Subject: Automatic urine strip analyzer for hospital and clinic laboratories

We build diagnostic instruments and sell them by catalogue to medium-sized laboratories. Their staff still dip urine strips by hand. We need a benchtop analyzer that doses and reads the strips, measures specific gravity and turbidity, and prints the results. We expect to sell 500 a year.

It must stand on a bench 600 mm deep, in 600 mm of width, under a shelf 600 mm up. The bench to its left is free. Two people lift it, so 45 kg at most. Wash and waste bottles stand on the floor.

Tubes are 16 x 100 mm, bar-coded and filled with up to 12 ml. They come in racks of ten, 200 x 25 mm, at 20 mm pitch. At least 40 tubes should wait unattended, and an urgent tube must be able to jump the queue. We want 200 samples an hour or more, with no urine carried from one tube to the next. If a full rack is knocked over, the 120 ml must stay inside.

Strips are 5 x 125 mm and 0.8 to 1.1 mm thick, with pads along the first 85 mm. Staff will tip 150 in loose, with their handles at one end but facing either way. They spoil in damp air. Pads must be read 55 to 75 s after wetting.

The room is at 10 to 30 °C, and surfaces are wiped with disinfectant. Mains is 230 V, and the rating is 150 W. Results go to 58 mm thermal paper and a nine-pin serial port. The machine will be tested to IEC 61010-1 and 61010-2-101.

We can't carry press dies at this number, and we have no welders. Assembly is by hand.

**Design reasoning**

**One line for the nozzle**

Two hundred samples an hour leaves 18 s for each. I plan on 16 s, which gives 225. In that time a tube must be identified and sampled, a strip singled out, turned the right way up and dosed, and the nozzle washed.

The first choice is whether the nozzle goes to the tubes or the tubes come to the nozzle. A gantry would need 180 mm of sideways travel to reach ten places, a third axis, and a guard across the whole front. I move the racks instead. Five wait in the right bay, are pushed back to a lane, step left 20 mm at a time, and are pushed out into the left bay. Every racked tube then passes one bar-code reader and one sampling point. Urgent port, lane, wash well and strip all lie on the line x = 0, at y = -138, -100.5, -41 and 5 to 85. A 250 mm traverse and a 130 mm lift reach them all.

The urgent port stands between the bays and draws forward 50 mm for loading. A magnet holds it at home.

**Loose strips, one at a time**

A stacked magazine would be simple, but someone would have to face and align the strips. The brief says they are tipped in, so I use a trough with a rocking drum. Its rubber wiper lays a strip in the pocket of a flat shutter, which draws it out under a lip. The passage there is 1.4 mm: one strip of 1.1 passes, and two of 0.8 make 1.6. That last margin is only 0.2 mm.

A sensor sees which face is up, and a slotted spindle turns the strip over by its handle if needed. A shuttle brings it there and pushes it on to the dosing place.

For the waiting time I consider a carousel. With 125 mm strips set radially round a 25 mm hub radius, it is 300 mm across. A straight track of four 20 mm steps takes 80 mm, and 4 x 16 s = 64 s falls inside the reading window. A walking comb moves the strips. Its crank has a 15 mm radius and the comb comes level with the track when the crank's pin is 11.18 mm above its centre, so it carries for 2√(15² - 11.18²) = 20 mm, exactly one step, and lifts by 3.8 mm.

**Drives**

Six axes share one design: a 9 mm ball guide, a 2 mm pitch belt, a 20-tooth pulley and a NEMA 17 stepper. At 0.2 N m running and a pitch radius of 6.37 mm, each pulls 31 N.

- Infeed: five full racks weigh about 12 N, so friction at 0.3 is 4 N.
- Index, shuttle and reader: these move one rack, one strip and a light head, and need less than the infeed.
- Traverse: about 0.7 kg brought to 200 mm/s in 0.1 s needs 1.4 N.
- Lift: about 0.05 kg, or 0.5 N. I expect the motor's detent to hold it without power; that needs a test.
- Eject and comb: 0.2 N m on a 15 mm crank gives 13 N at mid-stroke, against 4 N of rack friction and 1.4 N of comb weight.
- Drum: a 3:1 belt at 90 % gives 0.54 N m, or 15 N at the 35 mm rim.
- Turner: the motor's 0.2 N m turns a light spindle and one strip.
- Syringe: 2 bar on an 85 mm² plunger is 17 N, and the screw drive is rated at 60 N.
- Shutter: the solenoid pulls 3 N hot. Less 1.2 N of spring and about 0.5 N of friction, 1.3 N remains. This is the thinnest of the margins I can work out.

**The nozzle must survive a strike**

The nozzle is 316 tube, 2 mm outside and 1 mm inside. With 129 mm free below its collar it buckles at π² x 193 000 x 0.736 / (4 x 129²) = 21 N, and the belt can push with 31 N. So it slides in its holder against a spring of about 0.3 N/mm, which starts at 1.9 N and reaches 4.4 N after 8 mm. By half way a proximity sensor has told the lift to stop.

Twelve millilitres wet 76 mm of the nozzle. The well washes at least 90 mm, from the tip at z = 102 to the lower edge of the overflow port at 192.

**Frame and covers**

Without welders or press dies, the frame is laser-cut and folded 2 mm galvanised steel, screwed into clinched nuts: base, shelf, two uprights and a partition that carries the nozzle drive. The fluid panel, pawl bar, ejector and guard plate, which may meet urine, are stainless 304. The sampler's bed, onto which a spill runs, is still galvanised and must become stainless too.

The side covers are flat, so they are 1 mm painted steel. The front is bowed and has a sunken keypad, which a brake can't form. Most of it is moulded in 3 mm flame-retardant ABS, and the nozzle guard in smoked PC; whether 500 a year pays for those moulds is still to be costed. The trough's two cheeks are one sawn aluminium extrusion, turned round for the second side. Small intricate pieces such as funnel ends and reader head are printed in PA12, with no tool. Port, nozzle holder and carriages are milled.

The hopper lid closes on a 4 mm sponge gasket, which a cam presses to 3 mm, and it carries a desiccant cup.

Motors, guides, belts, valves, pumps, syringe, flow cell, printer and the 24 V, 150 W supply are bought.

**Wires, hoses and access**

Three identical driver boards run the eleven steppers. One rides in the sampler, so a single cable joins that unit to the rest. Cables and sample tube to the nozzle drive hang in rolling loops that stay 25 mm short of the rear panel. Either door's switch cuts the motor supply. Where a swapped plug at the main board would do harm, the plugs differ in size or series.

Assembly goes upward: base, uprights and shelf, strip track, reader and feeder, then partition, fluid panel and printer. The wall, doors and tower front follow, then the rear panel. The sampler is built aside and slid in, and the side covers and tops close the machine. In use, the waste box draws out to the free left side, and after it the wet strip tray, for washing.

**Check against the brief**

- Space: met with the doors shut. Width is 530 mm and depth 532 over the hose fittings, which leaves 68 mm for hoses. Height is about 530, or 542 with a printed slip standing in the printer.
- Mass: met, at 37 kg.
- Rate: to be tested. Traverse and the two deep lifts take about 5 s at full speed, which leaves 11 s for drawing, dosing and washing.
- Reading time: 64 s by the cycle; the spread from first pad to last is to be tested.
- Waiting tubes: met, with 50. The urgent tube has its own port.
- 150 loose strips: they fit, since 150 x 5.5 mm² = 825 mm² at most in a half-trough of about 1,970 mm². Singling is to be tested, and that of thin strips is missed: I expect 0.8 mm ones to come double now and then. They need a thinner shutter and a lower passage. Both sizes must be found by trial, and also a way to change them, as the shutter sits between the feeder's plates. A very full hopper may stall the drum on its wider stroke, so the controller keeps it to the short one until the shutter has come out empty five times running.
- Dry strips: gasket and desiccant are there; storage life is to be tested.
- Carry-over: the washed length is met, 90 mm against 76. Residue is to be tested.
- Spill: missed. The tub holds 250 ml, enough for the volume. But urine first runs through the deck's slots, past the belts, onto the sampler's bed. The motors hang below that bed, and it reaches about 95 mm behind the tub, so some may get into them and into the main unit. The bed must be dammed off from the main unit, rimmed round its motor and cable holes and drained into the tub, and what hangs below it shielded from drips. The dam's course is still to be worked out, as the infeed motor's hole lies across the line of the tub's back.
- Temperature and disinfectant: to be tested.
- Power: I estimate 4.3 A at 24 V, or 103 W. At a usual supply efficiency of 85 % that is about 121 W from the mains, within the 150 W rating. To be measured. The supply takes 100 to 240 V, so 230 V suits it.
- Specific gravity and turbidity: one flow cell serves both; accuracy is to be tested.
- Paper and serial port: provided for.
- Bottles on the floor: three hose fittings at the back serve them. The wash pump's suction lift must still be checked against the bench's height.
- Bar codes: provided for in the racks, open for the urgent tube. The reader behind the lane sees racked tubes only and would miss the urgent one. So a hand-held reader comes in the box, with a nine-pin socket of its own below the host's, and staff read the urgent tube as they load it. Nothing checks that they load the tube they have read, and a mix-up would give a patient the wrong result. A fixed reader that sees the tube in the port must be worked out.
- Safety standards: missed so far at the nozzle, and otherwise to be tested. Below an open guard the nozzle could come down on a finger, with only the spring and the strike sensor to limit its push. So a folded plate closes the guard 5 mm above the urgent tube and 6 mm above the racked ones, but for two 8 mm holes, and in the lane the lift starts only when the tube sensor sees a tube. A tube that stands further out of its rack will jam against the plate. The infeed, which brings a rack's first tube under the plate, and the index can each push with 31 N where their racks need about 4 N and 1 N. So the current of both must be lowered until such a tube stops them unharmed; the settings are to be found by trial. Three gaps remain. Nothing senses a tube in the urgent port, and all 18 sensor inputs are taken. The opening by which the service door is pulled lets a finger in beside the plate, so the door needs another grip. And over the lane, where the plate lies lower, slots of 11 mm at its left end and 11.5 mm at its right may let a slim finger in, so its edges there must be turned up. There is no separate emergency button, though the stop key cuts the motor supply.
- 500 a year without press dies or welding: met by the choice of processes; not costed.

There are two more weak spots. The steppers run without encoders, so a lost step shows only at the next home flag. With racked tubes the traverse never reaches its flag, so the controller must send it there in every cycle and withhold the result if steps are missing. And nothing senses the liquid level, so a short sample may go unnoticed: that is missed. An air sensor on the sample tube must withhold such a result. It has to sit near the nozzle, where the air drawn in last stays, so a place on the lift, a lead through the rolling loops and an input must be worked out.

The model below lacks what is called missed or open here: the thin strips' shutter and passage, the bed's stainless sheet, dam, rims, drain and shields, the urgent tube's sensor and fixed reader, the door's other grip, the guard plate's turned-up edges and the air sensor. Release waits for all of them.

design.py (build123d, millimetres) builds the pieces and their assembly, and ends with product, the parts list, where each made piece names the folder of its shop programs. Its other words: bodies: what moves as one, the first standing still; joins: how the copies of a body hold; joints: a tree, each at 0 in the pose drawn; stops: copies that meet at the end of a range; loops: pins that close a linkage; couples: gears, screws, belts and cables; springs: their two ends; cables: drawn only; order: each copy with the way it comes from, and how far; show: about six seconds of the product at work; yearly: how many are made in a year; spec: the ratings, loads, sizes and flows of such a product; drives: what moves each axis; tools: tool points with their payload. Part 1 of 5:

FILE: design.py
"""Benchtop automatic urine strip analyzer: rack sampler, nozzle drive, syringe, strip feeder, walking comb and reader.

Covers and frame are drawn from the machine's datum, on the bench under the middle of its envelope.
What rides on a guide is drawn from the middle of that guide's block: x along the rail, z away from the bed.
"""

import functools
import math
from collections import defaultdict
from typing import NamedTuple

from build123d import *


X, Y, Z = Vector(1, 0, 0), Vector(0, 1, 0), Vector(0, 0, 1)
ADD, CUT, KEEP = Mode.ADD, Mode.SUBTRACT, Mode.INTERSECT

# ---------------------------------------------------------------- covers
HALF = 257  # half the width of the main unit
FRONT, BACK = -85, 247  # face of the steel wall; rear face of the frame
TOWER_X, TOWER_SEAM = 47, -97  # right side of the tower; seam behind its front covers
GUARD_X = -46  # seam between service door and nozzle guard
SKIRT_Z, EAVE_Z, BELT_Z, ROOF_Z = 12, 196, 324, 492  # lower edge of the sides; of the front covers; the two level seams
TOWER_CROWN = ((-180, 494.5), (0, 522), (260, 528.5))  # (y, z) on the arc of the tower's top
FEEDER_CROWN = ((-125, 330), (50, 356), (260, 364))
WALL, DRAFT = 3, 0.6  # of the mouldings
SEAM = 0.5
COVER_T, PANEL_T, PLATE_T = 1, 1.5, 2  # sheet thicknesses
SKIRT_Y = BACK + PLATE_T + WALL + 0.3  # rear face of the two tops
INNER_FRONT = FRONT + PANEL_T  # front face of the frame
COLUMN_X = 232  # inner edge of the painted columns beside the steel wall
VENT_Y, VENT_Z, VENT_SLOT, VENT_PITCH, VENT_COUNT = 88, 462, (4, 26), 8, 26

# ---------------------------------------------------------------- keypad
PAD_X, PAD_Y, LAMP_Y = -171, -126, -129  # middle and floor of the keypad's recess; face of the lamp panel that overhangs it
OVERLAY_W, OVERLAY_Z, OVERLAY_T = 90, (347, 475), 0.5
KEY_D, KEY_PITCH, KEY_Z, KEY_TOP = 11, 15.5, 363.5, PAD_Y - 1.5
BIG_KEY_D, BIG_KEY_Z = 19, 431
SMALL_KEYS = [(PAD_X + KEY_PITCH * c, KEY_Z + KEY_PITCH * r) for r in range(4) for c in range(-2, 3)] + [(PAD_X + 2 * KEY_PITCH, BIG_KEY_Z)]
BIG_KEYS = [(PAD_X - 26, BIG_KEY_Z), (PAD_X, BIG_KEY_Z)]
STANDBY, STANDBY_D, STANDBY_DISH = (PAD_X - 29, 493), 9, (14, 1.5)
LAMPS = [(PAD_X - 10 + 21 * k, 496.5) for k in range(3)]
LAMP_SIZE = (2, 10)
DISPLAY, DISPLAY_WINDOW, DISPLAY_BODY = (PAD_X, 458), (76, 16), (79, 21)
SWITCH_W, SWITCH_H = 6, 2.5  # of the key switches on the board
PANEL_BOARD_Y, PANEL_BOARD_Z = PAD_Y + 7.5, 423
CARRIER_Y, CARRIER_Z = -113, (432, 484)

# ---------------------------------------------------------------- lids, door and switch
PRINTER_X, PRINTER_LID_Y, PRINTER_LID_W, PAPER_Y = -168, (-86, 40), 92, -64
PRINTER_Z, PAPER_W = 452, 58
HOPPER_W, HOPPER_Y, HOPPER_FLOOR = 120, (-18, 173), 336
LID_Z, LID_HINGE, LID_OPEN, KNOB_Y = HOPPER_FLOOR + 5.5, (152, 346.5), 106, 20
TONGUES_X = (-235, -80)  # where the tower's top hooks under its front
COVER_STUD, COVER_DROP = (242, 112), 5  # a side cover is lowered so far to come off its stud
PIN_SEAT = 3.1  # a hinge pin of 3 is bonded into it
DOOR_PIVOT, DOOR_OPEN, CATCH = (-248, -107), 95, (-85, -120, 206)
SWITCH_PANEL_Y, SWITCH_NOTCH, POWER_SWITCH = -93, (234, 236), (218, 215)
FEEDER_PIVOT, HINGE_Z, HINGE_L, HINGE_D, LEAF_T = (HALF, FRONT - SEAM / 2), (220, 300), 30, 6, 3  # the feeder's front is a door
FEEDER_CATCH = (80, -99, BELT_Z - PANEL_T)  # it hangs under the feeder's rail, clear of the way to the strips
TOOTH_Y, TOOTH_X, TOOTH_T, TOOTH_H = -14, (6, 11), 1.8, 4  # two teeth under the feeder's top, measured from its sides, hold it and the right cover in line
DOOR_TAB = (12, 5)  # width and height of the service door's corner under the nozzle guard
GUARD_EYE = (GUARD_X + 7, EAVE_Z + 12)  # a small hole in the guard, above that corner

# ---------------------------------------------------------------- sampler
SAMPLER_HALF, SAMPLER_NOSE, SAMPLER_BOW, TUB_TUCK = 265, -271, 14, 8
STEP_Z, DECK_Z, RIM_Z, POST_Z, POST_Y = 56, 76, 89, 135, -124
SAMPLER_REAR = FRONT - 1.5
BAY_HALF, BAY_FRONT, DECK_T = 229.5, -242, 3
RACK_L, RACK_W, RACK_H, RACK_PITCH = 200, 25, 56, 20
FENCE_T, FENCE_Z = 3, (83, 91)
LANE_Y = FRONT - FENCE_T - RACK_W / 2
PORT_Y, PORT_TOP, PORT_FOOT, PORT_BASE_HALF, PORT_BASE_Z = -138, 130, 12, 25.5, 84  # the urgent port
PORT_PULL, KEEL_W, KEEL_L, KEEL_Z = 50, 8, 30, 80  # the port is drawn forward to be loaded
PORT_SLOT = (6, PORT_BASE_Z + PORT_FOOT + 7)  # down the front of its column: width, and the centre of its round end
TUBE_D, TUBE_L, TUBE_Z = 16, 100, PORT_BASE_Z + 4
GUARD_PLATE_X, GUARD_PLATE_Y = (-44, 44), (-165, -120)  # the plate under the nozzle guard: its sides; its front edge and its step
GUARD_PLATE_Z = (DECK_Z + 3 + TUBE_L + 6, TUBE_Z + TUBE_L + 5 + PANEL_T)  # its underside, 6 above the racked tubes; its top, whose underside is 5 above the urgent one
KEEL_Y, KEEPER_T = PORT_Y - 14, 3
MAGNET, MAGNET_Y = 6, KEEL_Y + KEEL_L / 2 + 3  # diameter and length; the pole face, on which the keeper closes with about 5 N
PAWL_SPAN, DECK_SLOT = 70, 9
EJECT_PAWL_X, EJECT_HEAD = -26, 22  # the ejector's fingers stand so far behind its carriage, and have heads so wide
FINGER_Y, PADDLE_LIFT = -104, 13  # tip of the index paddle, and its spacers
FLOOR_Z, BED_Z, PLINTH_HALF = 4, 48, 245  # underside of base and tub; top of the sampler's bed
TUB_BOSS_Z, TUB_DAM_Z = 11, 10.5

# ---------------------------------------------------------------- frame and strip path
FRAME_HALF, SHELF_Z, PARTITION_X, FLUID_Y = 250, 130, 40, -50
FLANGE = 23.5
STRIP_Z, STRIP_Y, STRIP_W, STRIP_STEP = 200, (0, 125), 5, 20
PASSAGE, SHUTTER_T = 1.4, 1.2  # between the cradle's lip and the floor under the shutter, set with a feeler: room for one strip of 0.8 to 1.1, not for two
TRAY_T, TRAY_RIBS, FORK_Y = 5, (8, 30, 52, 66, 78, 99, 119), (20, 88)
TRAY_SEAM, TRAY_Y, TRAY_RAIL_X = 22, (-17, 132), (-94, 8)  # between strip tray and feed tray; the strip tray's edges; the pillars of its rails
TURNER_ROOM, TROUGH = 11.5, (5.6, 0.8)  # the gap in the ribs; width and depth of the floor on which a strip turns
WELL_Y, WELL_D, WELL_STEM_D, WELL_Z, WELL_SCREWS = -41, 32, 18, (87, 208), 25
READER_X, TURNER_X, FACE_SENSOR = -4 * STRIP_STEP, 80, (112, 54)
DRUM_X, DRUM_Z, DRUM_D, DRUM_SHAFT = 140, STRIP_Z + 60, 70, 6
FEEDER_Y = (-25, 150)  # inner faces of the feeder's two plates
LIP_Z = DRUM_Z - DRUM_D / 2 - SHUTTER_T
SHUTTER_Z, SHUTTER_STROKE = LIP_Z - (PASSAGE + SHUTTER_T) / 2, 10
SOLENOID, SOLENOID_SIZE, SOLENOID_HOLES = (186, 62, SHUTTER_Z + SHUTTER_T / 2), (50, 36, 30), (12, 38)  # it pulls in the shutter's plane
SOLENOID_PLUNGER, CLEVIS, CLEVIS_PIN = (12, 34), (8, 12, 2), 3  # diameter and length; those of its nose, and the slot in that; the pin across it
CLEVIS_AT = (SOLENOID[0] - SHUTTER_STROKE - 10, *SOLENOID[1:])
CRANK_R = 15
COMB_DROP = math.sqrt(CRANK_R**2 - (STRIP_STEP / 2) ** 2)  # the comb stands above the tray for one step
WASTE_X, WASTE_Y, WASTE_H, PAN_H = (-256, 16), (-16, 131), 73, 14
BIN_X, BIN_H = -113, 41  # the wall between the bin for spent strips and the drip pan
DRAWER_WAY = ((TRAY_Y[0] - 2, TRAY_Y[1] + 2), (SHELF_Z - 0.5, SHELF_Z + WASTE_H + 2))  # y and z that waste box and strip tray need on their way out
NOZZLE_TIP, NOZZLE_D, NOZZLE_L, COLLAR_D = 214, 2, 180, 6
NOZZLE_AT = (17, 26)  # y and z of the nozzle on the lift's carriage
NOZZLE_GIVE, NOZZLE_SPRING = 8, (9, 0.6, 15)  # how far it gives way when it strikes; outside, wire and fitted length of its spring
SCREW_Z, PLUNGER_Y, ARM_X = 34, 27, 16  # on the syringe's carriage
CELL_AT, VALVES_X, VALVES_Z = (-82, 300), -122, (222, 257, 292, 327)
PUMPS = ((-190, 90), (-190, 170))
SUPPLY_AT, EARTH_AT, REAR_EARTH_AT = (150, 150), (225, 225), (150, 72)
INLET_AT, FAN_AT, SERIAL_AT, BOTTLE_PORTS = (190, 72), (-110, 400), ((-200, 300), (-200, 270)), ((-170, 70), (-140, 70), (-110, 70))

# ---------------------------------------------------------------- standard drive parts
MOTOR_W, MOTOR_L, MOTOR_HOLES, MOTOR_PILOT, MOTOR_SHAFT = 42, 34, 31, 22, 5  # NEMA 17
RAIL_W, RAIL_H, RAIL_PITCH = 9, 6.5, 20  # MGN9
RACE_Z, RACE_R = 4.2, 0.8  # where the balls run in the rail's sides
BLOCK_L, BLOCK_W, BLOCK_H = 30, 20, 10
BLOCK_HOLES = [(x, y) for x in (-5, 5) for y in (-7.5, 7.5)]
CARRIAGE_TOP, BELT_Y, SENSOR_Y, FLAG_R = 17, 24, -18, 28
BELT_PITCH, BELT_W, BELT_T, BELT_LOW = 2, 6, 0.65, 9  # GT2; only the belt's back is drawn, its teeth are left off
SMALL_TEETH, LARGE_TEETH, PULLEY_GAP = 20, 60, 16
IDLER_HUB = 12.5
CLAMP_Y, CLAMP_TEETH, GROOVE_D = 22.5, 5, 1.2  # outer face of a carriage's belt clamp, and the grooves that take the belt's teeth
LEAD = 2  # Tr8 x 2
BARB_PORT = 7.5  # depth of the M5 hole for a barb, whose thread is 5 long
STOP_D, STOP_Y, BUSHING_D, BOARD_T = 4.2, -7.8, 20, 1.6
BOARD_LIFT = 10  # length of the pressed-in standoffs under the boards
DRIVER_BOARD, MAIN_BOARD, PANEL_BOARD, READER_BOARD, CELL_BOARD = (124, 84), (160, 100), (88, 154), (36, 34), (56, 30)
BOARD_INSET, SOCKET_H = 4, 7
MOTOR_SOCKETS, SENSOR_SOCKETS = [(x, 33) for x in (-42, -16, 16, 42)], [(x, -35) for x in (-45, -31, -17, 17, 31, 45)]
LOAD_SOCKETS, LINK_SOCKET = [(57, y) for y in (4, -6, -16, -26)], (-57, -8)
MAIN_SOCKETS = {
    **{name: (x, -42) for name, x in (("tower", -22), ("sampler", 16), ("strip", 38), ("supply", 62))},
    **{name: (x, 42) for name, x in (("panel", -60), ("scanner", -38), ("printer", -18), ("serial", 14), ("power switch", 30), ("door", 46), ("fan", 60))},
    **{name: (-73, y) for name, y in (("reader", -16), ("cell", 14))},
    "feeder door": (46, 31),
    "hand reader": (30, 31),
}
PANEL_SOCKET, READER_SOCKET, CELL_SOCKET = (0, -1), (0, 10.5), (0, 8)


class Slide(NamedTuple):
    """A ball guide on its bed. "on" lies on the bed under the block at home; motor is the end that drives the belt.

    Two posts stop the block, unless a crank sets its stroke. They stand beside the rail, whose length is therefore free.
    """

    name: str
    on: Plane
    travel: float
    motor: str = ""
    pose: float = 0
    base: str = "frame"
    cranked: bool = False

    def at(self, x, y, z=0):
        return self.on.from_local_coords((x, y, z))

    def plane(self, x, y, z=0):
        return Plane(self.at(x, y, z), self.on.x_dir, self.on.z_dir)

    @property
    def rider(self):
        return self.plane(self.pose, 0).location

    @property
    def wheels(self):
        """Where the motor and the idler stand."""
        ends = [self.plane(x, BELT_Y) for x in (-PULLEY_GAP, self.travel + PULLEY_GAP)]
        return ends if self.motor == "home" else ends[::-1]

    @property
    def stops(self):
        return [] if self.cranked else [(x, STOP_Y) for x in about(self.travel / 2, self.travel + BLOCK_L + STOP_D)]


INFEED = Slide("rack infeed", Plane((135, -226, BED_Z), Y, Z), 130, "far")
INDEX = Slide("rack index", Plane((204, -22, BED_Z), -X, Z), 258, "far")
EJECT = Slide("rack eject", Plane((-123, -110, BED_Z), -Y, Z), 2 * CRANK_R, cranked=True)
TRAVERSE = Slide("nozzle traverse", Plane((PARTITION_X, PORT_Y + 70, 295), Y, -X), 250, "far", LANE_Y - PORT_Y)
LIFT = Slide("nozzle lift", Plane((-NOZZLE_AT[0], LANE_Y + NOZZLE_AT[1], NOZZLE_TIP + 156), -Z, -Y), 130, "home", 0, TRAVERSE.name)
SYRINGE = Slide("syringe", Plane((-175, FLUID_Y, 260), Z, -Y), 30)
SHUTTLE = Slide("strip shuttle", Plane((202.5, 64, SHELF_Z), -X, Z), 160, "home")
READER = Slide("reader scan", Plane((READER_X - 38, -8, STRIP_Z + 35), Y, X), 110, "far")
FEED = Slide("comb advance", Plane((-45, 180, 162), X, -Y), 2 * CRANK_R, cranked=True)
RISE = Slide("comb rise", Plane(FEED.at(22, 8 - CRANK_R, CARRIAGE_TOP + PLATE_T), Z, -Y), 2 * CRANK_R, "", CRANK_R, FEED.name, True)

# Each motor's plane lies on the screw side of its plate, z along the shaft
YOKE_X = 56
EJECT_MOTOR = EJECT.plane(YOKE_X + CRANK_R, 0)
FEED_MOTOR = FEED.plane(-45, -2)
DRUM_PLANE = Plane((DRUM_X, FEEDER_Y[1] + PLATE_T, DRUM_Z), X, Y)
DRUM_CENTRES = 75
DRUM_MOTOR = Plane(DRUM_PLANE.origin + X * DRUM_CENTRES, X, Y)
TURNER_MOTOR = Plane((TURNER_X, FEEDER_Y[1], STRIP_Z + 0.5), X, -Y)
SYRINGE_MOTOR = Plane(SYRINGE.at(-24, 0, SCREW_Z), Y, Z)
DRUM_SENSOR = Plane((DRUM_X + FLAG_R, FEEDER_Y[1], DRUM_Z), Z, -Y)
DRUM_LEAD = (DRUM_X + 8, FEEDER_Y[1], DRUM_Z - 22)  # a deburred hole that passes the sensor's plug
TURNER_SENSOR = Plane(TURNER_MOTOR.origin - Z * FLAG_R, X, -Y)
SOLENOID_PAD = SOLENOID[2] - SOLENOID_SIZE[2] / 2

# The boards' undersides, and the brackets of two reflex sensors
SAMPLER_DRIVER = Plane((0, -165, BED_Z - BOARD_LIFT), X, -Z)
STRIP_DRIVER = Plane((-30, 170, FLOOR_Z + BOARD_LIFT), X, Z)
TOWER_DRIVER = Plane((-FRAME_HALF - PLATE_T + BOARD_LIFT, 70, 255), Y, X)
MAIN = Plane((-FRAME_HALF - PLATE_T + BOARD_LIFT, 140, 375), Y, X)
PANEL = Plane((PAD_X, PANEL_BOARD_Y + BOARD_T, PANEL_BOARD_Z), X, -Y)
READER_OPTICS = Plane(READER.at(0, -13, 38), Y, Z)
CELL = Plane((CELL_AT[0], FLUID_Y, CELL_AT[1]), Z, -Y)
CELL_H, CELL_BORE_Z = 32, 8
TUBE_WATCH, WASTE_WATCH = Plane((0, -79.5, SHELF_Z), X, Z), Plane((-190, WASTE_Y[1] + 12, SHELF_Z), X, Z)
REAR_EARTH = Plane((REAR_EARTH_AT[0], BACK, REAR_EARTH_AT[1]), Z, -Y)
WATCH_Z, REFLEX_HOLES = 28, 18
LOOP_Y, LOOP_Z, LOOP_TIES = 70, 478, (-38, -26, 7, -14)  # where the nozzle drive's cable loops are tied
TIE_Y, BIGHT_Y, BIGHT_Z, ARCH_TIE = -24, 115, 427, (-45, 335)  # where the loops leave the lift's bracket, turn, and run; x and z of the tie from which tube and lead arch to the nozzle
READER_TIE = (-88, 60, 332)

# Holes for cables and tubes, each with a bushing
SHELF_WAYS = [(-215, 215), (-160, 215), (-15, 228), (150, 215), (-76, -35), (-49, WELL_Y)]
BED_WAYS = [(-165, -140), (185, -135), (140, -5), (65, -93)]
PARTITION_WAYS = [(215, 200)]
WASTE_STOPS = [(WASTE_X[1] + STOP_D / 2 - 1.1, y) for y in (5, 100)]
FLUID_WAYS = [(-228, 215), (-88, 225), (-88, 365)]


# ---------------------------------------------------------------- screws
class Screw(NamedTuple):
    standard: str
    d: float
    length: float


SCREWS = {
    **{f"Screw M3x{n}": Screw("ISO7380", 3, n) for n in (4, 5, 6, 8, 10, 12, 16, 20, 25)},
    **{f"Screw M4x{n}": Screw("ISO7380", 4, n) for n in (8, 12)},
    **{f"Cap screw M3x{n}": Screw("ISO4762", 3, n) for n in (8, 40)},
    "Countersunk screw M3x8": Screw("ISO10642", 3, 8),
    "Deck screw M3x8": Screw("ISO10642", 3, 8),
    "Set screw M3x5": Screw("ISO4026", 3, 5),
    **{f"Tapping screw {d}x{n}": Screw("TAPPING", d, n) for d, n in ((2.2, 6.5), (2.9, 9.5), (2.9, 13), (2.9, 19))},
}
CLEARANCE, PILOT = {2.9: 3.4, 3: 3.4, 4: 4.5}, {2.2: 1.7, 2.9: 2.3}
CLINCH = {3: (4.2, 6.3, 1.5), 4: (5.4, 7.9, 2)}  # hole, diameter and height of the self-clinching nuts


class Fix(NamedTuple):
    """Like screws that are driven the same way; the seats are where their heads bear."""

    screw: str
    way: Vector
    seats: list


def fix_on(plane, screw, points, z, way=-1):
    return Fix(screw, plane.z_dir * way, [plane.from_local_coords((x, y, z)) for x, y in points])


def about(middle, width):
    return middle - width / 2, middle + width / 2


def corners(size, inset=BOARD_INSET):
    return [(sx * (size[0] / 2 - inset), sy * (size[1] / 2 - inset)) for sx in (-1, 1) for sy in (-1, 1)]


def motor_fix(plane):
    return fix_on(plane, "Screw M3x6", corners((MOTOR_HOLES, MOTOR_HOLES), 0), 0)


def rail_holes(travel):
    """Evenly spread about the rail's middle."""
    count = int((travel + BLOCK_L - 10) // RAIL_PITCH) + 1
    return [travel / 2 + RAIL_PITCH * (k - (count - 1) / 2) for k in range(count)]


def rail_fix(slide):
    """At both ends, clear of the motor, and in the middle of a long rail."""
    free = [x for x in rail_holes(slide.travel) if not slide.motor or (slide.at(x, BELT_Y) - slide.wheels[0].origin).length > MOTOR_W / 2 + 4]
    middle = [free[len(free) // 2]] if slide.motor else []
    return fix_on(slide.on, "Cap screw M3x8", [(x, 0) for x in (free[0], *middle, free[-1])], 3)


def rider_fix(slide):
    return fix_on(slide.plane(slide.pose, 0), "Screw M3x12", BLOCK_HOLES, CARRIAGE_TOP + PLATE_T)


def sensor_fix(plane):
    return fix_on(plane, "Screw M3x6", [(-8, 0)], 2)


def idler_fix(slide):
    return fix_on(slide.wheels[1], "Screw M3x16", [(0, 0)], IDLER_HUB)


def board_holes(size):
    return [*corners(size), *[(0, s * (size[1] / 2 - BOARD_INSET)) for s in (-1, 1)]]


def board_fix(plane, size):
    return fix_on(plane, "Screw M3x6", board_holes(size), BOARD_T)


def watch_fix(plane):
    return fix_on(plane, "Screw M3x6", [(-10, 16), (10, 16)], PANEL_T)


M3, M4, TAPPING = "Screw M3x6", "Screw M4x8", "Tapping screw 2.9x9.5"
OUTSIDE, ON_SHELF, BEHIND = FRAME_HALF + PLATE_T, SHELF_Z + PLATE_T, BACK + PLATE_T
SIDES = (-1, 1)
BASE_FIX = {s: Fix(M4, X * -s, [(s * OUTSIDE, y, FLOOR_Z + 14) for y in (-55, 80, 215)]) for s in SIDES}
SHELF_FIX = {s: Fix(M4, X * -s, [(s * OUTSIDE, y, SHELF_Z - 14) for y in (-55, 80, 215)]) for s in SIDES}
WALL_FIX = Fix(M3, Y, [(s * 222, FRONT, z) for s in SIDES for z in (101, 169)])
WALL_STRIP_FIX = Fix(M3, Y, [(x, FRONT - COVER_T, FENCE_Z[1] + 5) for x in (-40, 50)])
GUARD_PLATE_FIX = Fix(M3, Y, [(x, FRONT - PANEL_T, GUARD_PLATE_Z[0] + 6) for x in (-36, 12)])  # clear of the scanner's window
SIDE_FIX = {s: Fix("Screw M3x8", -Y, [(s * 240, BEHIND + COVER_T, z) for z in zs]) for s, zs in ((-1, (45, 250, 470)), (1, (45, 175, 300)))}
LEFT_COVER_FIX = Fix(M3, X, [(-HALF, y, z) for y, z in ((-70, 210), (-70, 345), (-70, ROOF_Z - 8), (90, ROOF_Z - 8))])  # its front and top edges, on standoffs
TOWER_SIDE_FIX = Fix("Screw M3x8", -Y, [(PARTITION_X - 10, BEHIND + COVER_T, z) for z in (350, 470)])
TOWER_SIDE_FOOT = Fix("Screw M3x4", -X, [(TOWER_X, y, BELT_Z - 7) for y in (-45, 130)])
REAR_FIX = Fix(M3, -Y, [(x, BEHIND, z) for x in (-190, 0, 190) for z in (FLOOR_Z + 14, SHELF_Z - 14)])
TOWER_TOP_FIX = Fix("Screw M3x8", -Y, [(x, SKIRT_Y - 0.05, ROOF_Z + 8) for x in (-225, -105, 15)])
FEEDER_TOP_FIX = Fix("Screw M3x8", -Y, [(x, SKIRT_Y - 0.05, BELT_Z + 8) for x in (80, 215)])
PARTITION_FIX = Fix(M3, -Z, [(PARTITION_X + 18, y, ON_SHELF) for y in (-65, -48, 230)])
CARRIER_FIX = Fix(TAPPING, -Y, [(x, CARRIER_Y + PANEL_T, z) for x in (-232, -92) for z in (CARRIER_Z[0] + 12, CARRIER_Z[1] - 12)])
CARRIER_SIDE_FIX = {s: Fix(M3, X * -s, [(x, -70, z) for z in (CARRIER_Z[0] + 12, CARRIER_Z[1] - 12)]) for s, x in ((-1, -OUTSIDE), (1, PARTITION_X + PLATE_T))}
GUARD_TAB_Y = -152
GUARD_FIX = Fix("Tapping screw 2.9x13", -Y, [(x, GUARD_TAB_Y, BELT_Z + 11) for x in (-20, 10)])
PANEL_HOLES = [(s * 40, y) for s in SIDES for y in (-71.5, 55)]
PANEL_FIX = fix_on(PANEL, "Tapping screw 2.2x6.5", PANEL_HOLES, 0, 1)
STRIKER_FIX = Fix(TAPPING, -Y, [(CATCH[0], CATCH[1] - 2.4, CATCH[2])])  # its head is what the magnet holds
CATCH_FIX = Fix(M3, Z, [(CATCH[0] + s * 10, CATCH[1] + 10, EAVE_Z - SEAM - PANEL_T) for s in SIDES])
HINGE_HOLES = [z + s * 9 for z in HINGE_Z for s in SIDES]
FEEDER_FRONT_FIX = Fix(TAPPING, -Y, [(HALF - 13, FRONT - SEAM, z) for z in HINGE_HOLES])
HINGE_FIX = Fix("Countersunk screw M3x8", -X, [(OUTSIDE + LEAF_T, FRONT + 13, z) for z in HINGE_HOLES])
FEEDER_STRIKER_FIX = Fix(TAPPING, -Y, [Vector(FEEDER_CATCH) + (0, -2.4, -8)])
FEEDER_CATCH_FIX = Fix(M3, -Z, [Vector(FEEDER_CATCH) + (s * 10, 10, PANEL_T) for s in SIDES])
FEEDER_RAIL_FIX = {s: Fix(M3, -X, [(x, y, z) for y in ys]) for s, x, ys, z in ((-1, PARTITION_X + PLATE_T + PANEL_T, (-80, -68), BELT_Z + 11), (1, OUTSIDE, (-48, -36), BELT_Z - 16))}
SWITCH_PANEL_FIX = {s: Fix(M3, -X, [(x, -70, z) for z in zs]) for s, x, zs in ((-1, PARTITION_X + PLATE_T + PANEL_T, (207, 230)), (1, OUTSIDE, (245, 261)))}
FEEDER_MID = sum(FEEDER_Y) / 2
HOPPER_FIX = Fix(M3, -Z, [(DRUM_X + s * 42, y, HOPPER_FLOOR + 2.5) for s in SIDES for y in about(FEEDER_MID, 90)])
KNOB_FIX = Fix("Tapping screw 2.9x19", Z, [(DRUM_X, KNOB_Y, LID_Z - 10)])
PRINTER_FIX = Fix(M3, Z, [(PRINTER_X + s * 25, y, PRINTER_Z - PANEL_T) for s in SIDES for y in (-35, 25)])
PRINTER_SHELF_FIX = Fix(M3, X, [(-OUTSIDE, y, PRINTER_Z - 16) for y in (-35, 25)])
FLUID_FOOT_FIX = Fix(M3, -Z, [(x, FLUID_Y - 17, ON_SHELF) for x in (-180, -100)])
FLUID_SIDE_FIX = Fix(M3, X, [(-OUTSIDE, FLUID_Y + 15, z) for z in (250, 370)])
SYRINGE_BRACKET_FIX = fix_on(SYRINGE.on, M3, [(-42, s * 27) for s in SIDES], PLATE_T)
SYRINGE_HEAD = SYRINGE.plane(ARM_X + 104, PLUNGER_Y)
SYRINGE_SEAL = 0.8  # a washer of 1 is squeezed to this
SYRINGE_HEAD_FIX = fix_on(SYRINGE_HEAD, "Screw M3x8", [(0, -9), (0, 9)], -PLATE_T, 1)
NUT_PCD = 16  # of the lead nut
NUT_HOLES = [(y, SCREW_Z) for y in about(0, NUT_PCD)]
NUT_FIX = Fix(M3, -Z, [SYRINGE.at(ARM_X, y, z) for y, z in NUT_HOLES])
PLUNGER_FIX = Fix(M3, Z, [SYRINGE.at(ARM_X - PLATE_T, PLUNGER_Y, SCREW_Z)])
VALVE_FIX = Fix("Screw M3x8", Y, [(VALVES_X, FLUID_Y - 3, z + s * 11) for z in VALVES_Z for s in SIDES])
CELL_HOLES = [(-23, -10.5), (23, -10.5)]
CELL_FIX = fix_on(CELL, "Cap screw M3x40", CELL_HOLES, CELL_H + BOARD_T)
WELL_FIX = Fix("Screw M3x8", Z, [(0, y, SHELF_Z - PLATE_T) for y in about(WELL_Y, WELL_SCREWS)])
BARCODE_X, BARCODE_Y, BARCODE_Z = (PARTITION_X - 21, PARTITION_X), (-62, -17), 135  # 30 behind the tube, its field there reaches from 102 to 168
BARCODE_FIX = Fix(M3, -X, [(PARTITION_X + PLATE_T, y, BARCODE_Z + 15) for y in (-55, -32)])
LOOP_FIX = Fix(M3, X, [(PARTITION_X - PANEL_T, LOOP_Y + s * 7, LOOP_Z + 6.5) for s in SIDES])
LIFT_BRACKET_X = PARTITION_X - CARRIAGE_TOP
READER_FIX = Fix(M3, -Z, [(READER.on.origin.X - 16, y, ON_SHELF) for y in (-31, 146)])
READER_BOARD_HOLES = [(-13.5, 0), (13.5, 0)]
READER_BOARD_FIX = fix_on(READER_OPTICS, TAPPING, READER_BOARD_HOLES, BOARD_T)
FEED_FIX = Fix(M3, -Z, [(x, FEED.on.origin.Y + 16, ON_SHELF) for x in (-27, 8)])
COMB_FACE = RISE.at(0, 0, BLOCK_H).Y
COMB_T, COMB_PILLARS = 5, [(x, STRIP_Z - COMB_DROP - 17) for x in (-80, -45)]
COMB_Y = (COMB_FACE - COMB_T - 35 - PLATE_T - 65, COMB_FACE - COMB_T - 35)  # rear faces of the two blades
COMB_FIX = fix_on(RISE.plane(RISE.pose, 0), "Screw M3x8", BLOCK_HOLES, BLOCK_H + COMB_T)
COMB_PILLAR_FIX = Fix("Screw M3x10", -Y, [(x, COMB_FACE, z) for x, z in COMB_PILLARS])
TRAY_PILLARS = [(x, y) for x in (34, 170) for y in (-9, 134)]
TRAY_FIX = Fix(M3, -Z, [(x, y, STRIP_Z - 3) for x, y in TRAY_PILLARS])
RAIL_PILLARS, RAIL_LUG = [(x, y + s * 4) for s, y in zip(SIDES, TRAY_Y) for x in TRAY_RAIL_X], (SHELF_Z + 60, 13)
TRAY_RAIL_FIX = Fix("Screw M3x20", -Z, [(x, y, sum(RAIL_LUG)) for x, y in RAIL_PILLARS])
BOX_RAIL_X, BOX_RAIL_W, BOX_RAIL_T, BOX_RAIL_HOLES = (-243, -146), 11, 5, (-222, -156)
BOX_RAIL_Y = (WASTE_Y[0] + 0.7, WASTE_Y[1] - 0.7)  # 0.5 off the box's drafted sides
BOX_RAIL_FIX = Fix("Screw M3x10", -Z, [(x, y + s * BOX_RAIL_W / 2, SHELF_Z + BOX_RAIL_T) for s, y in zip(SIDES, BOX_RAIL_Y) for x in BOX_RAIL_HOLES])
FACE_SENSOR_FIX = Fix(M3, -Z, [(FACE_SENSOR[0], FACE_SENSOR[1] + s * REFLEX_HOLES / 2, STRIP_Z - 3) for s in SIDES])
FEEDER_FIX = Fix(M3, -Z, [(x, y, ON_SHELF) for x, y in ((100, -43), (180, -43), (120, 176), (228, 176))])
CRADLE_BOSSES = [(28, -28), (30, 36)]  # from the drum's axis
CRADLE_FIX = {s: Fix("Screw M3x8", Y * -s, [(DRUM_X + k * x, y + s * PLATE_T, DRUM_Z + z) for k in SIDES for x, z in CRADLE_BOSSES]) for s, y in zip(SIDES, FEEDER_Y)}
FUNNEL_FIX = {s: Fix(TAPPING, Y * -s, [(DRUM_X + k * 14, y + s * PLATE_T, HOPPER_FLOOR - 16) for k in SIDES]) for s, y in zip(SIDES, FEEDER_Y)}
SOLENOID_FIX = Fix("Screw M3x5", Z, [(SOLENOID[0] + x, SOLENOID[1], SOLENOID_PAD - PLATE_T) for x in SOLENOID_HOLES])
SOLENOID_BRACKET_FIX = Fix(M3, -Y, [(SOLENOID[0] + x, FEEDER_Y[1] + PLATE_T, SOLENOID_PAD + 14) for x in (8, 42)])
TUB_PILLARS = [(s * x, y) for s in SIDES for x, y in ((172, -225), (215, -110))]
TUB_FIX = Fix(M3, Z, [(x, y, TUB_BOSS_Z - PLATE_T) for x, y in TUB_PILLARS])
DECK_PILLARS = [(-195, -165), (195, -165), (-195, -81), (195, -81), (-15, -228), (15, -228)]
DECK_FIX = Fix("Deck screw M3x8", -Z, [(x, y, DECK_Z) for x, y in DECK_PILLARS[:4]])
PORT_BASE_FIX = Fix("Screw M3x12", -Z, [(x, y, PORT_BASE_Z - 3) for x, y in DECK_PILLARS[4:]])
PADDLE_FIX = fix_on(INDEX.on, "Screw M3x25", BLOCK_HOLES, CARRIAGE_TOP + PADDLE_LIFT + PLATE_T)
PORT_FIX = Fix("Screw M3x10", Z, [(s * 17, PORT_Y + 10, DECK_Z - DECK_T) for s in SIDES])
KEEPER_Z = KEEL_Z - 0.2
KEEPER_FIX = Fix("Countersunk screw M3x8", Z, [(0, KEEL_Y + y, KEEPER_Z - KEEPER_T) for y in (-10, 1)])
PIVOT_FIX = Fix("Screw M3x10", Z, [(*DOOR_PIVOT, EAVE_Z - SEAM - PANEL_T - CLINCH[3][2])])  # its tip is the door's lower pivot
SHELL_FIX = Fix("Tapping screw 2.9x13", Z, [(s * 247, y, DECK_Z - DECK_T) for s in SIDES for y in (-228, -140)])
RACK_SENSORS = [(INFEED.on.origin.X + s * PAWL_SPAN / 2, -93) for s in SIDES]
DECK_SENSORS, DECK_WINDOW_D = [*RACK_SENSORS, (0, MAGNET_Y - 3)], 6  # the last sees the keeper only while the urgent port is home
DECK_SENSOR_FIX = Fix("Countersunk screw M3x8", -Z, [(x + s * REFLEX_HOLES / 2, y, DECK_Z) for x, y in DECK_SENSORS for s in SIDES])
SAMPLER_FIX = {s: Fix(M4, X * -s, [(s * OUTSIDE, y, BED_Z - 13) for y in (-68, -8)]) for s in SIDES}
SUPPLY_HOLES = [(-39, -16), (39, -16), (0, 30)]
SUPPLY_FIX = Fix(M3, Z, [(SUPPLY_AT[0] + x, SUPPLY_AT[1] + y, FLOOR_Z) for x, y in SUPPLY_HOLES])
PUMP_FIX = Fix(M3, -Z, [(x + 20, y + s * 20, FLOOR_Z + PLATE_T + 2) for x, y in PUMPS for s in SIDES])
EARTH_FIX = Fix(M4, -Z, [(*EARTH_AT, FLOOR_Z + PLATE_T + 3.5)])
REAR_EARTH_FIX = fix_on(REAR_EARTH, M4, [(0, 0)], 3.5)
INLET_FIX = Fix("Screw M3x8", -Y, [(INLET_AT[0] + s * 20, BEHIND + 3, INLET_AT[1]) for s in SIDES])
FAN_HOLES = corners((71.5, 71.5), 0)
FAN_FIX = Fix("Screw M4x12", -Y, [(FAN_AT[0] + x, BEHIND, FAN_AT[1] + z) for x, z in FAN_HOLES])
SERIAL_FIX = Fix(M3, -Y, [(x + s * 12.5, BEHIND, z) for x, z in SERIAL_AT for s in SIDES])


# ---------------------------------------------------------------- sketches and features
class Via(NamedTuple):
    """A point on the arc between two corners of an outline."""

    u: float
    v: float


def plan(z):
    return Plane.XY.offset(z)


def front(y):
    """x and z, facing the operator."""
    return Plane.XZ.offset(-y)


def side(x):
    """y and z, facing right."""
    return Plane.YZ.offset(x)


def rect(us, vs, r=0):
    return [(us[0], vs[0], r), (us[1], vs[0], r), (us[1], vs[1], r), (us[0], vs[1], r)]


def lean(depth, draft=DRAFT):
    return depth * math.tan(math.radians(draft))


def sketch(plane, outline, inset=0):
    """The face inside corners (u, v) or (u, v, radius), with an arc through each Via."""
    with BuildSketch(plane) as drawn:
        with BuildLine():
            for a, b, c in zip(outline, [*outline[1:], *outline[:1]], [*outline[2:], *outline[:2]]):
                if isinstance(b, Via):
                    ThreePointArc(a[:2], tuple(b), c[:2])
                elif not isinstance(a, Via):
                    Line(a[:2], b[:2])
        make_face()
        for u, v, r in [c for c in outline if len(c) == 3 and c[2]]:
            fillet(drawn.vertices().sort_by_distance((u, v, 0))[0], r)
        if inset:
            offset(amount=-inset, kind=Kind.INTERSECTION)
    return drawn.sketch


def slab(plane, outline, depth, mode=ADD, taper=0, inset=0):
    """Extrudes an outline; a taper narrows it on the way."""
    face = sketch(plane, outline, inset).face()
    way = plane.z_dir * math.copysign(1, depth)
    extrude(face if face.normal_at().dot(way) > 0 else -face, abs(depth), taper=taper, mode=mode)


def block(xs, ys, zs, mode=ADD):
    with Locations((min(xs), min(ys), min(zs))):
        Box(abs(xs[1] - xs[0]), abs(ys[1] - ys[0]), abs(zs[1] - zs[0]), align=Align.MIN, mode=mode)


def rods(points, way, d, length, mode=ADD, end_d=None):
    """Cylinders, or cones that end at end_d, from each point along way."""
    with Locations(*[Plane(tuple(p), z_dir=way).location for p in points]):
        if end_d is None:
            Cylinder(d / 2, length, align=(Align.CENTER, Align.CENTER, Align.MIN), mode=mode)
        else:
            Cone(d / 2, end_d / 2, length, align=(Align.CENTER, Align.CENTER, Align.MIN), mode=mode)


def bores(points, way, d, depth):
    rods(points, way, d, depth, CUT)


def turned(profile, mode=ADD):
    """Revolves (radius, z) corners about the z axis."""
    revolve(sketch(Plane.XZ, profile), Axis.Z, mode=mode)


def slots(plane, points, length, width, depth, angle=0):
    with BuildSketch(plane) as drawn:
        with Locations(*points):
            SlotOverall(length, width, angle)
    extrude(drawn.sketch, depth, both=True, mode=CUT)


def along(fix, distance):
    return [Vector(p) + fix.way * distance for p in fix.seats]


def clear(*fixes):
    for fix in fixes:
        screw = SCREWS[fix.screw]
        bores(along(fix, -1), fix.way, CLEARANCE[screw.d], screw.length + 1)


def tap(*fixes, extra=0.6):
    """Tapped holes, or pilot holes for tapping screws."""
    for fix in fixes:
        screw = SCREWS[fix.screw]
        bores(fix.seats, fix.way, PILOT[screw.d] if screw.standard == "TAPPING" else screw.d, screw.length + extra)


def countersink(*fixes):
    clear(*fixes)
    for fix in fixes:
        rods(fix.seats, fix.way, 6.8, 1.7, CUT, 3.4)


def counterbore(fix, depth):
    clear(fix)
    bores(fix.seats, -fix.way, 6.5, depth)


def bosses(fix, gap, length, d=6.5):
    """Keeps screw bosses, cored down to the wall, standing in a moulding's room; gap is what the screws clamp."""
    core = PILOT[SCREWS[fix.screw].d] - 0.1
    with BuildPart(mode=Mode.PRIVATE) as tubes:
        rods(along(fix, gap), fix.way, d, length, end_d=d + 2 * lean(length))
        rods(along(fix, gap), fix.way, core, length, CUT, core - 2 * lean(length))
    add(tubes.part, mode=CUT)


def flange(start, end, out, up, height, t):
    """A right-angle bend of inner radius t and its leg. start to end is the outer corner; the sheet ends 2 t short of it."""
    plane, low = Plane(start, out, out.cross(up)), math.sqrt(0.5)
    profile = [(-2 * t, 0), Via(2 * t * (low - 1), 2 * t * (1 - low)), (0, 2 * t), (0, height), (-t, height), (-t, 2 * t), Via(t * (low - 2), t * (2 - low)), (-2 * t, t)]
    slab(plane, profile, (Vector(end) - Vector(start)).dot(plane.z_dir))


def motor_holes(plane, slotted=True):
    """The NEMA 17 face; slots tension the belt."""
    if slotted:
        slots(plane, [(0, 0)], MOTOR_PILOT + 2.4, MOTOR_PILOT + 0.4, PLATE_T)
        slots(plane, corners((MOTOR_HOLES, MOTOR_HOLES), 0), 5.4, CLEARANCE[3], PLATE_T)
    else:
        bores([plane.origin], -plane.z_dir, MOTOR_PILOT + 0.4, PLATE_T)
        clear(motor_fix(plane))


def peg_hole(plane):
    bores([plane.origin], -plane.z_dir, 2.2, PLATE_T)


def slide_holes(slide, sensor=True):
    if slide.stops:
        bores([slide.at(x, y) for x, y in slide.stops], -slide.on.z_dir, STOP_D, PLATE_T)
    if sensor:
        peg_hole(slide.plane(0, SENSOR_Y))
    if slide.motor:
        motor_holes(slide.wheels[0])


def standoff_holes(plane, size):
    bores([plane.from_local_coords((x, y, 0)) for x, y in board_holes(size)], -plane.z_dir, STOP_D, BOARD_LIFT)


# ---------------------------------------------------------------- self-clinching nuts
class Nuts(NamedTuple):
    """The sheets are too thin to be tapped. Way points out of the face that the nuts stand on."""

    d: float
    way: Vector
    points: list


def behind(fix, grip=PLATE_T, sheet=PLATE_T, which=slice(None)):
    return Nuts(SCREWS[fix.screw].d, fix.way, along(fix, grip + sheet)[which])


def for_pillars(points, z, way):
    return Nuts(3, way, [Vector(x, y, z) for x, y in points])


def for_slide(slide, sensor=True):
    nuts = [behind(rail_fix(slide), 3)]
    if sensor:
        nuts.append(behind(sensor_fix(slide.plane(0, SENSOR_Y))))
    if slide.motor:
        nuts.append(behind(idler_fix(slide), IDLER_HUB))
    return nuts


NUTS = {
    "Base": [*map(behind, (*BASE_FIX.values(), PUMP_FIX)), behind(REAR_FIX, which=slice(0, None, 2)), behind(EARTH_FIX, 3.5)],
    "Shelf": [
        *map(behind, (*SHELF_FIX.values(), PARTITION_FIX, FLUID_FOOT_FIX, READER_FIX, FEED_FIX, FEEDER_FIX)),
        *[behind(watch_fix(plane), PANEL_T) for plane in (TUBE_WATCH, WASTE_WATCH)],
        *for_slide(SHUTTLE),
        behind(REAR_FIX, which=slice(1, None, 2)),
        behind(BOX_RAIL_FIX, BOX_RAIL_T),
        for_pillars(TRAY_PILLARS + RAIL_PILLARS, SHELF_Z - PLATE_T, -Z),
    ],
    "Left upright": [behind(WALL_FIX, PANEL_T, which=slice(2)), behind(SIDE_FIX[-1], COVER_T + PLATE_T)],
    "Right upright": [behind(WALL_FIX, PANEL_T, which=slice(2, 4)), behind(SIDE_FIX[1], COVER_T + PLATE_T), behind(HINGE_FIX, LEAF_T)],
    "Partition": [*for_slide(TRAVERSE), behind(SWITCH_PANEL_FIX[-1], PANEL_T), behind(FEEDER_RAIL_FIX[-1], PANEL_T), behind(LOOP_FIX, PANEL_T), behind(TOWER_SIDE_FIX, COVER_T + PLATE_T)],
    "Front carrier": [behind(fix, sheet=PANEL_T) for fix in CARRIER_SIDE_FIX.values()],
    "Printer shelf": [behind(PRINTER_SHELF_FIX, sheet=PANEL_T)],
    "Switch panel": [behind(SWITCH_PANEL_FIX[1], sheet=PANEL_T)],
    "Feeder rail": [behind(FEEDER_RAIL_FIX[1], sheet=PANEL_T)],
    "Steel wall": [behind(WALL_STRIP_FIX, COVER_T, PANEL_T), behind(GUARD_PLATE_FIX, PANEL_T, PANEL_T), Nuts(3, -Z, along(PIVOT_FIX, CLINCH[3][2]))],
    "Rear panel": [*[behind(fix, fix.seats[0][1] - BEHIND) for fix in (TOWER_TOP_FIX, FEEDER_TOP_FIX, INLET_FIX)], behind(REAR_EARTH_FIX, 3.5)],
    "Sampler bed": [*for_slide(INFEED), *for_slide(INDEX), *for_slide(EJECT), for_pillars(DECK_PILLARS, BED_Z - PLATE_T, -Z), for_pillars(TUB_PILLARS, BED_Z, Z), *map(behind, SAMPLER_FIX.values())],
    "Lift bracket": for_slide(LIFT),
    "Fluid panel": [*for_slide(SYRINGE), behind(FLUID_SIDE_FIX), behind(SYRINGE_BRACKET_FIX), behind(VALVE_FIX, 3), behind(CELL_FIX, CELL_H + BOARD_T)],
    "Feeder rear plate": [behind(sensor_fix(plane)) for plane in (DRUM_SENSOR, TURNER_SENSOR)],
    "Solenoid bracket": [behind(SOLENOID_BRACKET_FIX)],
    "Feed plate": for_slide(FEED),
    "Cross plate": for_slide(RISE, False),
    "Reader bridge": for_slide(READER),
}


def nut_holes(piece):
    for d, way, points in NUTS[piece]:
        bores(points, -way, CLINCH[d][0], PLATE_T)

# ---------------------------------------------------------------- moulded covers
def crown(arc, drop=0, mode=KEEP):
    """What lies under the arc of a top, lowered by drop."""
    (y0, z0), (y1, z1), (y2, z2) = arc
    slab(side(-300), [(y0, z0 - drop), Via(y1, z1 - drop), (y2, z2 - drop), (y2, 150), (y0, 150)], 600, mode)


def soften(part, radius, keep):
    """Rounds the edges of the top face, but for those that keep picks."""
    top = max((f for f in part.faces() if f.normal_at().Z > 0.9), key=lambda f: f.area)
    fillet([e for e in top.outer_wire().edges() if not keep(e.center())], radius)


def tower_plan(wall=0):
    """The bowed front of the tower and its nose round the nozzle, from the eaves up."""
    rear = TOWER_SEAM + 10
    outline = [(-HALF - lean(10), rear), (-HALF + lean(28), -125, 6), Via(-165, -133), (-70, -137, 10), (GUARD_X, -167, 8), Via(0, -173), (TOWER_X - lean(72), -169, 27), (TOWER_X + lean(10), rear)]
    slab(plan(180), outline, 360, inset=wall)


def forward(xs, zs, mode=KEEP, y=TOWER_SEAM, depth=90):
    """A drafted prism from a front cover's parting toward the operator."""
    slab(front(y), rect(xs, zs), depth, mode, DRAFT)


def key_recess(wall=0):
    """Sinks the keypad behind a bevelled rim, and the lamp panel above it by less."""
    xs, (low, high) = about(PAD_X, OVERLAY_W + 4 + 1.2 * wall), OVERLAY_Z
    with BuildPart(mode=Mode.PRIVATE) as recess:
        slab(front(PAD_Y + wall), rect(xs, (low - 2 - 0.6 * wall, 530), 7 + 0.6 * wall), 20, taper=-35)
        slab(front(LAMP_Y + wall), rect(about(PAD_X, 130), (high + 0.5 + wall, 550)), -10, CUT, -DRAFT)
    add(recess.part, mode=CUT)


def overlay_outline(grow=0):
    (left, right), (low, high) = about(PAD_X, OVERLAY_W + 2 * grow), OVERLAY_Z
    return [(left, low - grow, 5), (right, low - grow, 5), (right, high + grow, 0.5), (left, high + grow, 0.5)]

@functools.cache
def tower_front_skin():
    with BuildPart() as skin:
        tower_plan()
        key_recess()
        forward((-300, 100), (BELT_Z + SEAM, 560))
        crown(TOWER_CROWN)
        soften(skin.part, 1.5, lambda p: p.Y > TOWER_SEAM - 1)
        slab(front(PAD_Y), overlay_outline(0.3), -OVERLAY_T, CUT)
        rods([(STANDBY[0], LAMP_Y, STANDBY[1])], Y, *STANDBY_DISH, CUT, STANDBY_D + 1)
    return skin.part


def make_tower_front():
    with BuildPart() as room:
        tower_plan(WALL)
        key_recess(WALL)
        crown(TOWER_CROWN, WALL)
        slab(front(TOWER_SEAM), [(-300, BELT_Z + SEAM + WALL), (-230, BELT_Z + SEAM + WALL), (-230, 300), (100, 300), (100, 560), (-300, 560)], 90, KEEP, DRAFT)
        ribs = [rect((-300, DOOR_PIVOT[0] + 9), (BELT_Z + 12, BELT_Z + 14.5)), *[rect(about(x, 2), (ROOF_Z + WALL + 0.4, 530)) for x in TONGUES_X]]
        for rib in ribs:  # one steadies the door's pin, two hold the top down
            slab(front(TOWER_SEAM), rib, 45, CUT, -DRAFT)
        bosses(CARRIER_FIX, PANEL_T, 30)
        bosses(GUARD_FIX, WALL, 25)
        bosses(PANEL_FIX, BOARD_T, 10, 6)
    with BuildPart() as cover:
        add(tower_front_skin())
        add(room.part, mode=CUT)
        bores([(x, PAD_Y, z) for x, z in SMALL_KEYS], Y, KEY_D + 0.6, WALL)
        bores([(STANDBY[0], LAMP_Y, STANDBY[1])], Y, STANDBY_D + 0.6, WALL)
        bores([(x, PAD_Y, z) for x, z in BIG_KEYS], Y, BIG_KEY_D + 0.6, WALL)
        slab(front(PAD_Y), rect(about(DISPLAY[0], DISPLAY_BODY[0] + 1), about(DISPLAY[1], DISPLAY_BODY[1] + 1), 1), -WALL, CUT)
        for x, z in LAMPS:
            block(about(x, LAMP_SIZE[0] + 0.2), (LAMP_Y, LAMP_Y + WALL), about(z, LAMP_SIZE[1] + 0.2), CUT)
        tap(CARRIER_FIX, GUARD_FIX, PANEL_FIX)
        bores([(*DOOR_PIVOT, BELT_Z)], Z, PIN_SEAT, 16)
    return cover.part


@functools.cache
def service_door_skin():
    with BuildPart() as skin:
        tower_plan()
        tab, step = GUARD_X + DOOR_TAB[0], EAVE_Z + DOOR_TAB[1]
        slab(front(TOWER_SEAM), [(-300, EAVE_Z), (tab, EAVE_Z), (tab, step), (GUARD_X, step), (GUARD_X, BELT_Z), (-300, BELT_Z)], 90, KEEP, DRAFT)
    return skin.part


def make_service_door():
    with BuildPart() as room:
        tower_plan(WALL)
        low, high = EAVE_Z + WALL, BELT_Z - WALL
        slab(front(TOWER_SEAM), [(-300, low), (-75, low), (-75, 180), (0, 180), (0, high), (-300, high)], 90, KEEP, DRAFT)  # open below its nose, for the fingers
        forward((-110, 0), (180, 340), ADD, depth=27)  # room for the catch and the nozzle drive
        bosses(STRIKER_FIX, 0, 20)
    with BuildPart() as door:
        add(service_door_skin())
        add(room.part, mode=CUT)
        tap(STRIKER_FIX)
        bores([(*DOOR_PIVOT, EAVE_Z)], Z, 3.3, BELT_Z - EAVE_Z)
    return door.part


GUARD_TAB = ((-30, 20), (BELT_Z - 2.5, BELT_Z + 17))


@functools.cache
def nozzle_guard_skin():
    with BuildPart() as skin:
        tower_plan()
        forward((GUARD_X + SEAM, 100), (EAVE_Z + 2, BELT_Z))
        low = skin.faces().sort_by(Axis.Z)[0]
        fillet([e for e in low.edges() if e.center().Y < TOWER_SEAM - 1 and e.center().X > GUARD_X + 1.5], 4)
    return skin.part


def make_nozzle_guard():
    with BuildPart() as room:
        tower_plan(WALL)
        for zs in ((180, EAVE_Z + 3 + WALL), (BELT_Z - WALL - 1, 560)):
            slab(front(-180), rect((-300, 100), zs), -180 - GUARD_TAB_Y, CUT, DRAFT)
    with BuildPart() as guard:
        add(nozzle_guard_skin())
        slab(front(GUARD_TAB_Y), rect(*GUARD_TAB, 1), WALL)
        add(room.part, mode=CUT)
        block((-60, -30), (GUARD_TAB_Y, 0), (180, 340), CUT)
        forward((-60, GUARD_X + DOOR_TAB[0] + 2), (180, EAVE_Z + DOOR_TAB[1] + 1), CUT)
        clear(GUARD_FIX)
        bores([(GUARD_EYE[0], GUARD_TAB_Y, GUARD_EYE[1])], -Y, 2, 30)
    return guard.part


FEEDER_LEFT, FEEDER_SEAM = TOWER_X + 2.5, FRONT - SEAM


def feeder_front_body(wall=0):
    slab(plan(180), [(30, -70), (30, -120), Via(150, -112), (270, -98.5), (270, -70)], 200, inset=wall)
    (notch_x, notch_z), left = SWITCH_NOTCH, FEEDER_LEFT
    outline = [(left, notch_z), (notch_x, notch_z, 6), (notch_x, EAVE_Z), (HALF, EAVE_Z), (HALF, 370), (left, 370)]
    slab(front(FEEDER_SEAM), outline, 50, KEEP, DRAFT, wall)
    crown(FEEDER_CROWN, wall)


@functools.cache
def feeder_front_skin():
    with BuildPart() as skin:
        feeder_front_body()
        face = max((f for f in skin.faces() if f.normal_at().Y < -0.9), key=lambda f: f.area)
        fillet(face.edges(), 2.5)
    return skin.part


def make_feeder_front():
    """A door to the feed tray and the turner."""
    with BuildPart() as room:
        feeder_front_body(WALL)
        forward((30, FRAME_HALF + 1), (180, BELT_Z), ADD, FEEDER_SEAM, FEEDER_SEAM - SWITCH_PANEL_Y + 0.3)
        forward((60, 110), about(SWITCH_NOTCH[1], 12), ADD, FEEDER_SEAM, 26)  # fingers hook behind its front from below
        for z in HINGE_Z:
            forward((HALF - 20, HALF + 5), about(z, HINGE_L + 0.8), ADD, FEEDER_SEAM, LEAF_T + 0.3)
        bosses(FEEDER_FRONT_FIX, LEAF_T, 30)
        bosses(FEEDER_STRIKER_FIX, 0, 30)
    with BuildPart() as cover:
        add(feeder_front_skin())
        add(room.part, mode=CUT)
        tap(FEEDER_FRONT_FIX, FEEDER_STRIKER_FIX)
    return cover.part


def printer_lid_outline(grow=0):
    return rect(about(PRINTER_X, PRINTER_LID_W + 2 * grow), (PRINTER_LID_Y[0] - grow, PRINTER_LID_Y[1] + grow), max(1.5 + grow, 1))


def tower_top_body(wall=0):
    slab(plan(ROOF_Z), rect((-HALF, TOWER_X), (TOWER_SEAM + SEAM, SKIRT_Y)), 50, taper=DRAFT, inset=wall)
    crown(TOWER_CROWN, wall)


@functools.cache
def tower_top_skin():
    with BuildPart() as recess:
        slab(plan(540), printer_lid_outline(0.9), -40, taper=DRAFT)
        crown(TOWER_CROWN, 2, CUT)
    with BuildPart() as skin:
        tower_top_body()
        soften(skin.part, 1.5, lambda p: p.Y < TOWER_SEAM + 2)
        for x in TONGUES_X:
            slab(plan(ROOF_Z), rect(about(x, 14), (TOWER_SEAM - 7, TOWER_SEAM + 2), 1), WALL, taper=DRAFT)
        add(recess.part, mode=CUT)
    return skin.part


def make_tower_top():
    with BuildPart() as ledge:
        slab(plan(540), printer_lid_outline(3.5), -40, taper=DRAFT)
        crown(TOWER_CROWN, WALL + 1.5, CUT)
    with BuildPart() as room:
        tower_top_body(WALL)
        add(ledge.part, mode=CUT)
    with BuildPart() as cover:
        add(tower_top_skin())
        add(room.part, mode=CUT)
        slab(plan(ROOF_Z), printer_lid_outline(-3), 45, CUT, DRAFT)
        clear(TOWER_TOP_FIX)
    return cover.part


@functools.cache
def printer_lid_skin():
    with BuildPart() as skin:
        slab(plan(505), printer_lid_outline(), 30, taper=DRAFT)
        crown(TOWER_CROWN, -0.5)
    return skin.part


def make_printer_lid():
    with BuildPart() as lid:
        add(printer_lid_skin())
        crown(TOWER_CROWN, 2, CUT)
        slab(plan(505), rect(about(PRINTER_X, PAPER_W + 4), about(PAPER_Y, 5), 1), 30, CUT, DRAFT)
    return lid.part


def hopper_outline(inset=0):
    return rect(about(DRUM_X, HOPPER_W - 2 * inset), (HOPPER_Y[0] + inset, HOPPER_Y[1] - inset), max(14 - inset, 3))


def feeder_top_body(wall=0):
    slab(plan(BELT_Z), rect((FEEDER_LEFT, HALF), (FRONT, SKIRT_Y)), 50, taper=DRAFT, inset=wall)
    crown(FEEDER_CROWN, wall)


@functools.cache
def feeder_top_skin():
    with BuildPart() as skin:
        feeder_top_body()
        soften(skin.part, 2.5, lambda p: p.Y < FRONT + 2)
    return skin.part


def tooth(s, play=0):
    """In plan, the tooth at one side of the feeder's top, or its slot."""
    near, far = sorted((HALF if s > 0 else FEEDER_LEFT) - s * x for x in TOOTH_X)
    return rect((near - play, far + play), about(TOOTH_Y, TOOTH_T + 10 * play))


def make_feeder_top():
    """Stands on the tower side's ledge, the feeder's rail and the right cover's lip."""
    with BuildPart() as room:
        feeder_top_body(WALL)
        for x in (FEEDER_LEFT, HALF):
            slab(plan(BELT_Z), rect(about(x, 2 * TOOTH_X[1]), about(TOOTH_Y, TOOTH_T)), 30, CUT, -DRAFT)
    with BuildPart() as cover:
        add(feeder_top_skin())
        add(room.part, mode=CUT)
        for s in SIDES:
            slab(plan(BELT_Z), tooth(s), -TOOTH_H, taper=3)
        slab(plan(BELT_Z + 10), hopper_outline(8.5), 40, CUT, DRAFT)
        clear(FEEDER_TOP_FIX)
    return cover.part


HOPPER_MOUTH = (about(DRUM_X, 60), (1, 131))  # 5 longer than a strip


@functools.cache
def hopper_frame_skin():
    with BuildPart() as well:
        slab(plan(380), hopper_outline(12), HOPPER_FLOOR + 2.5 - 380, taper=DRAFT)
    with BuildPart() as skin:
        slab(plan(HOPPER_FLOOR), hopper_outline(), 40, taper=DRAFT)
        crown(FEEDER_CROWN, -4)
        soften(skin.part, 2, lambda p: False)
        add(well.part, mode=CUT)
    return skin.part


def make_hopper_frame():
    with BuildPart() as under:
        slab(plan(HOPPER_FLOOR), hopper_outline(-5), 40)
        crown(FEEDER_CROWN)
        slab(plan(380), hopper_outline(9.5), HOPPER_FLOOR - 380, CUT, DRAFT)
    with BuildPart() as frame:
        add(hopper_frame_skin())
        add(under.part, mode=CUT)
        slab(plan(HOPPER_FLOOR), rect(*HOPPER_MOUTH, 3), 2.5, CUT)
        clear(HOPPER_FIX)
        bores([(DRUM_X - HOPPER_W / 2, *LID_HINGE)], X, 3.2, HOPPER_W)
    return frame.part


LID_W = 93
KNOB_NECK, KNOB_SQUARE, KNOB_PLAY = 8, 5.5, 0.3
LOCK_TURN, PEG_D, PEG_R, PEG_H = 90, 3, 8.5, 2.5  # a peg on the lid stops the knob at locked and at open
CUP_R, CUP_WALL, CUP_LOW, CAM_R, CAM_RISE = 14, 1.5, -16, 24, 6
CAP_SKIRT, CAP_BARB = 8, 0.4
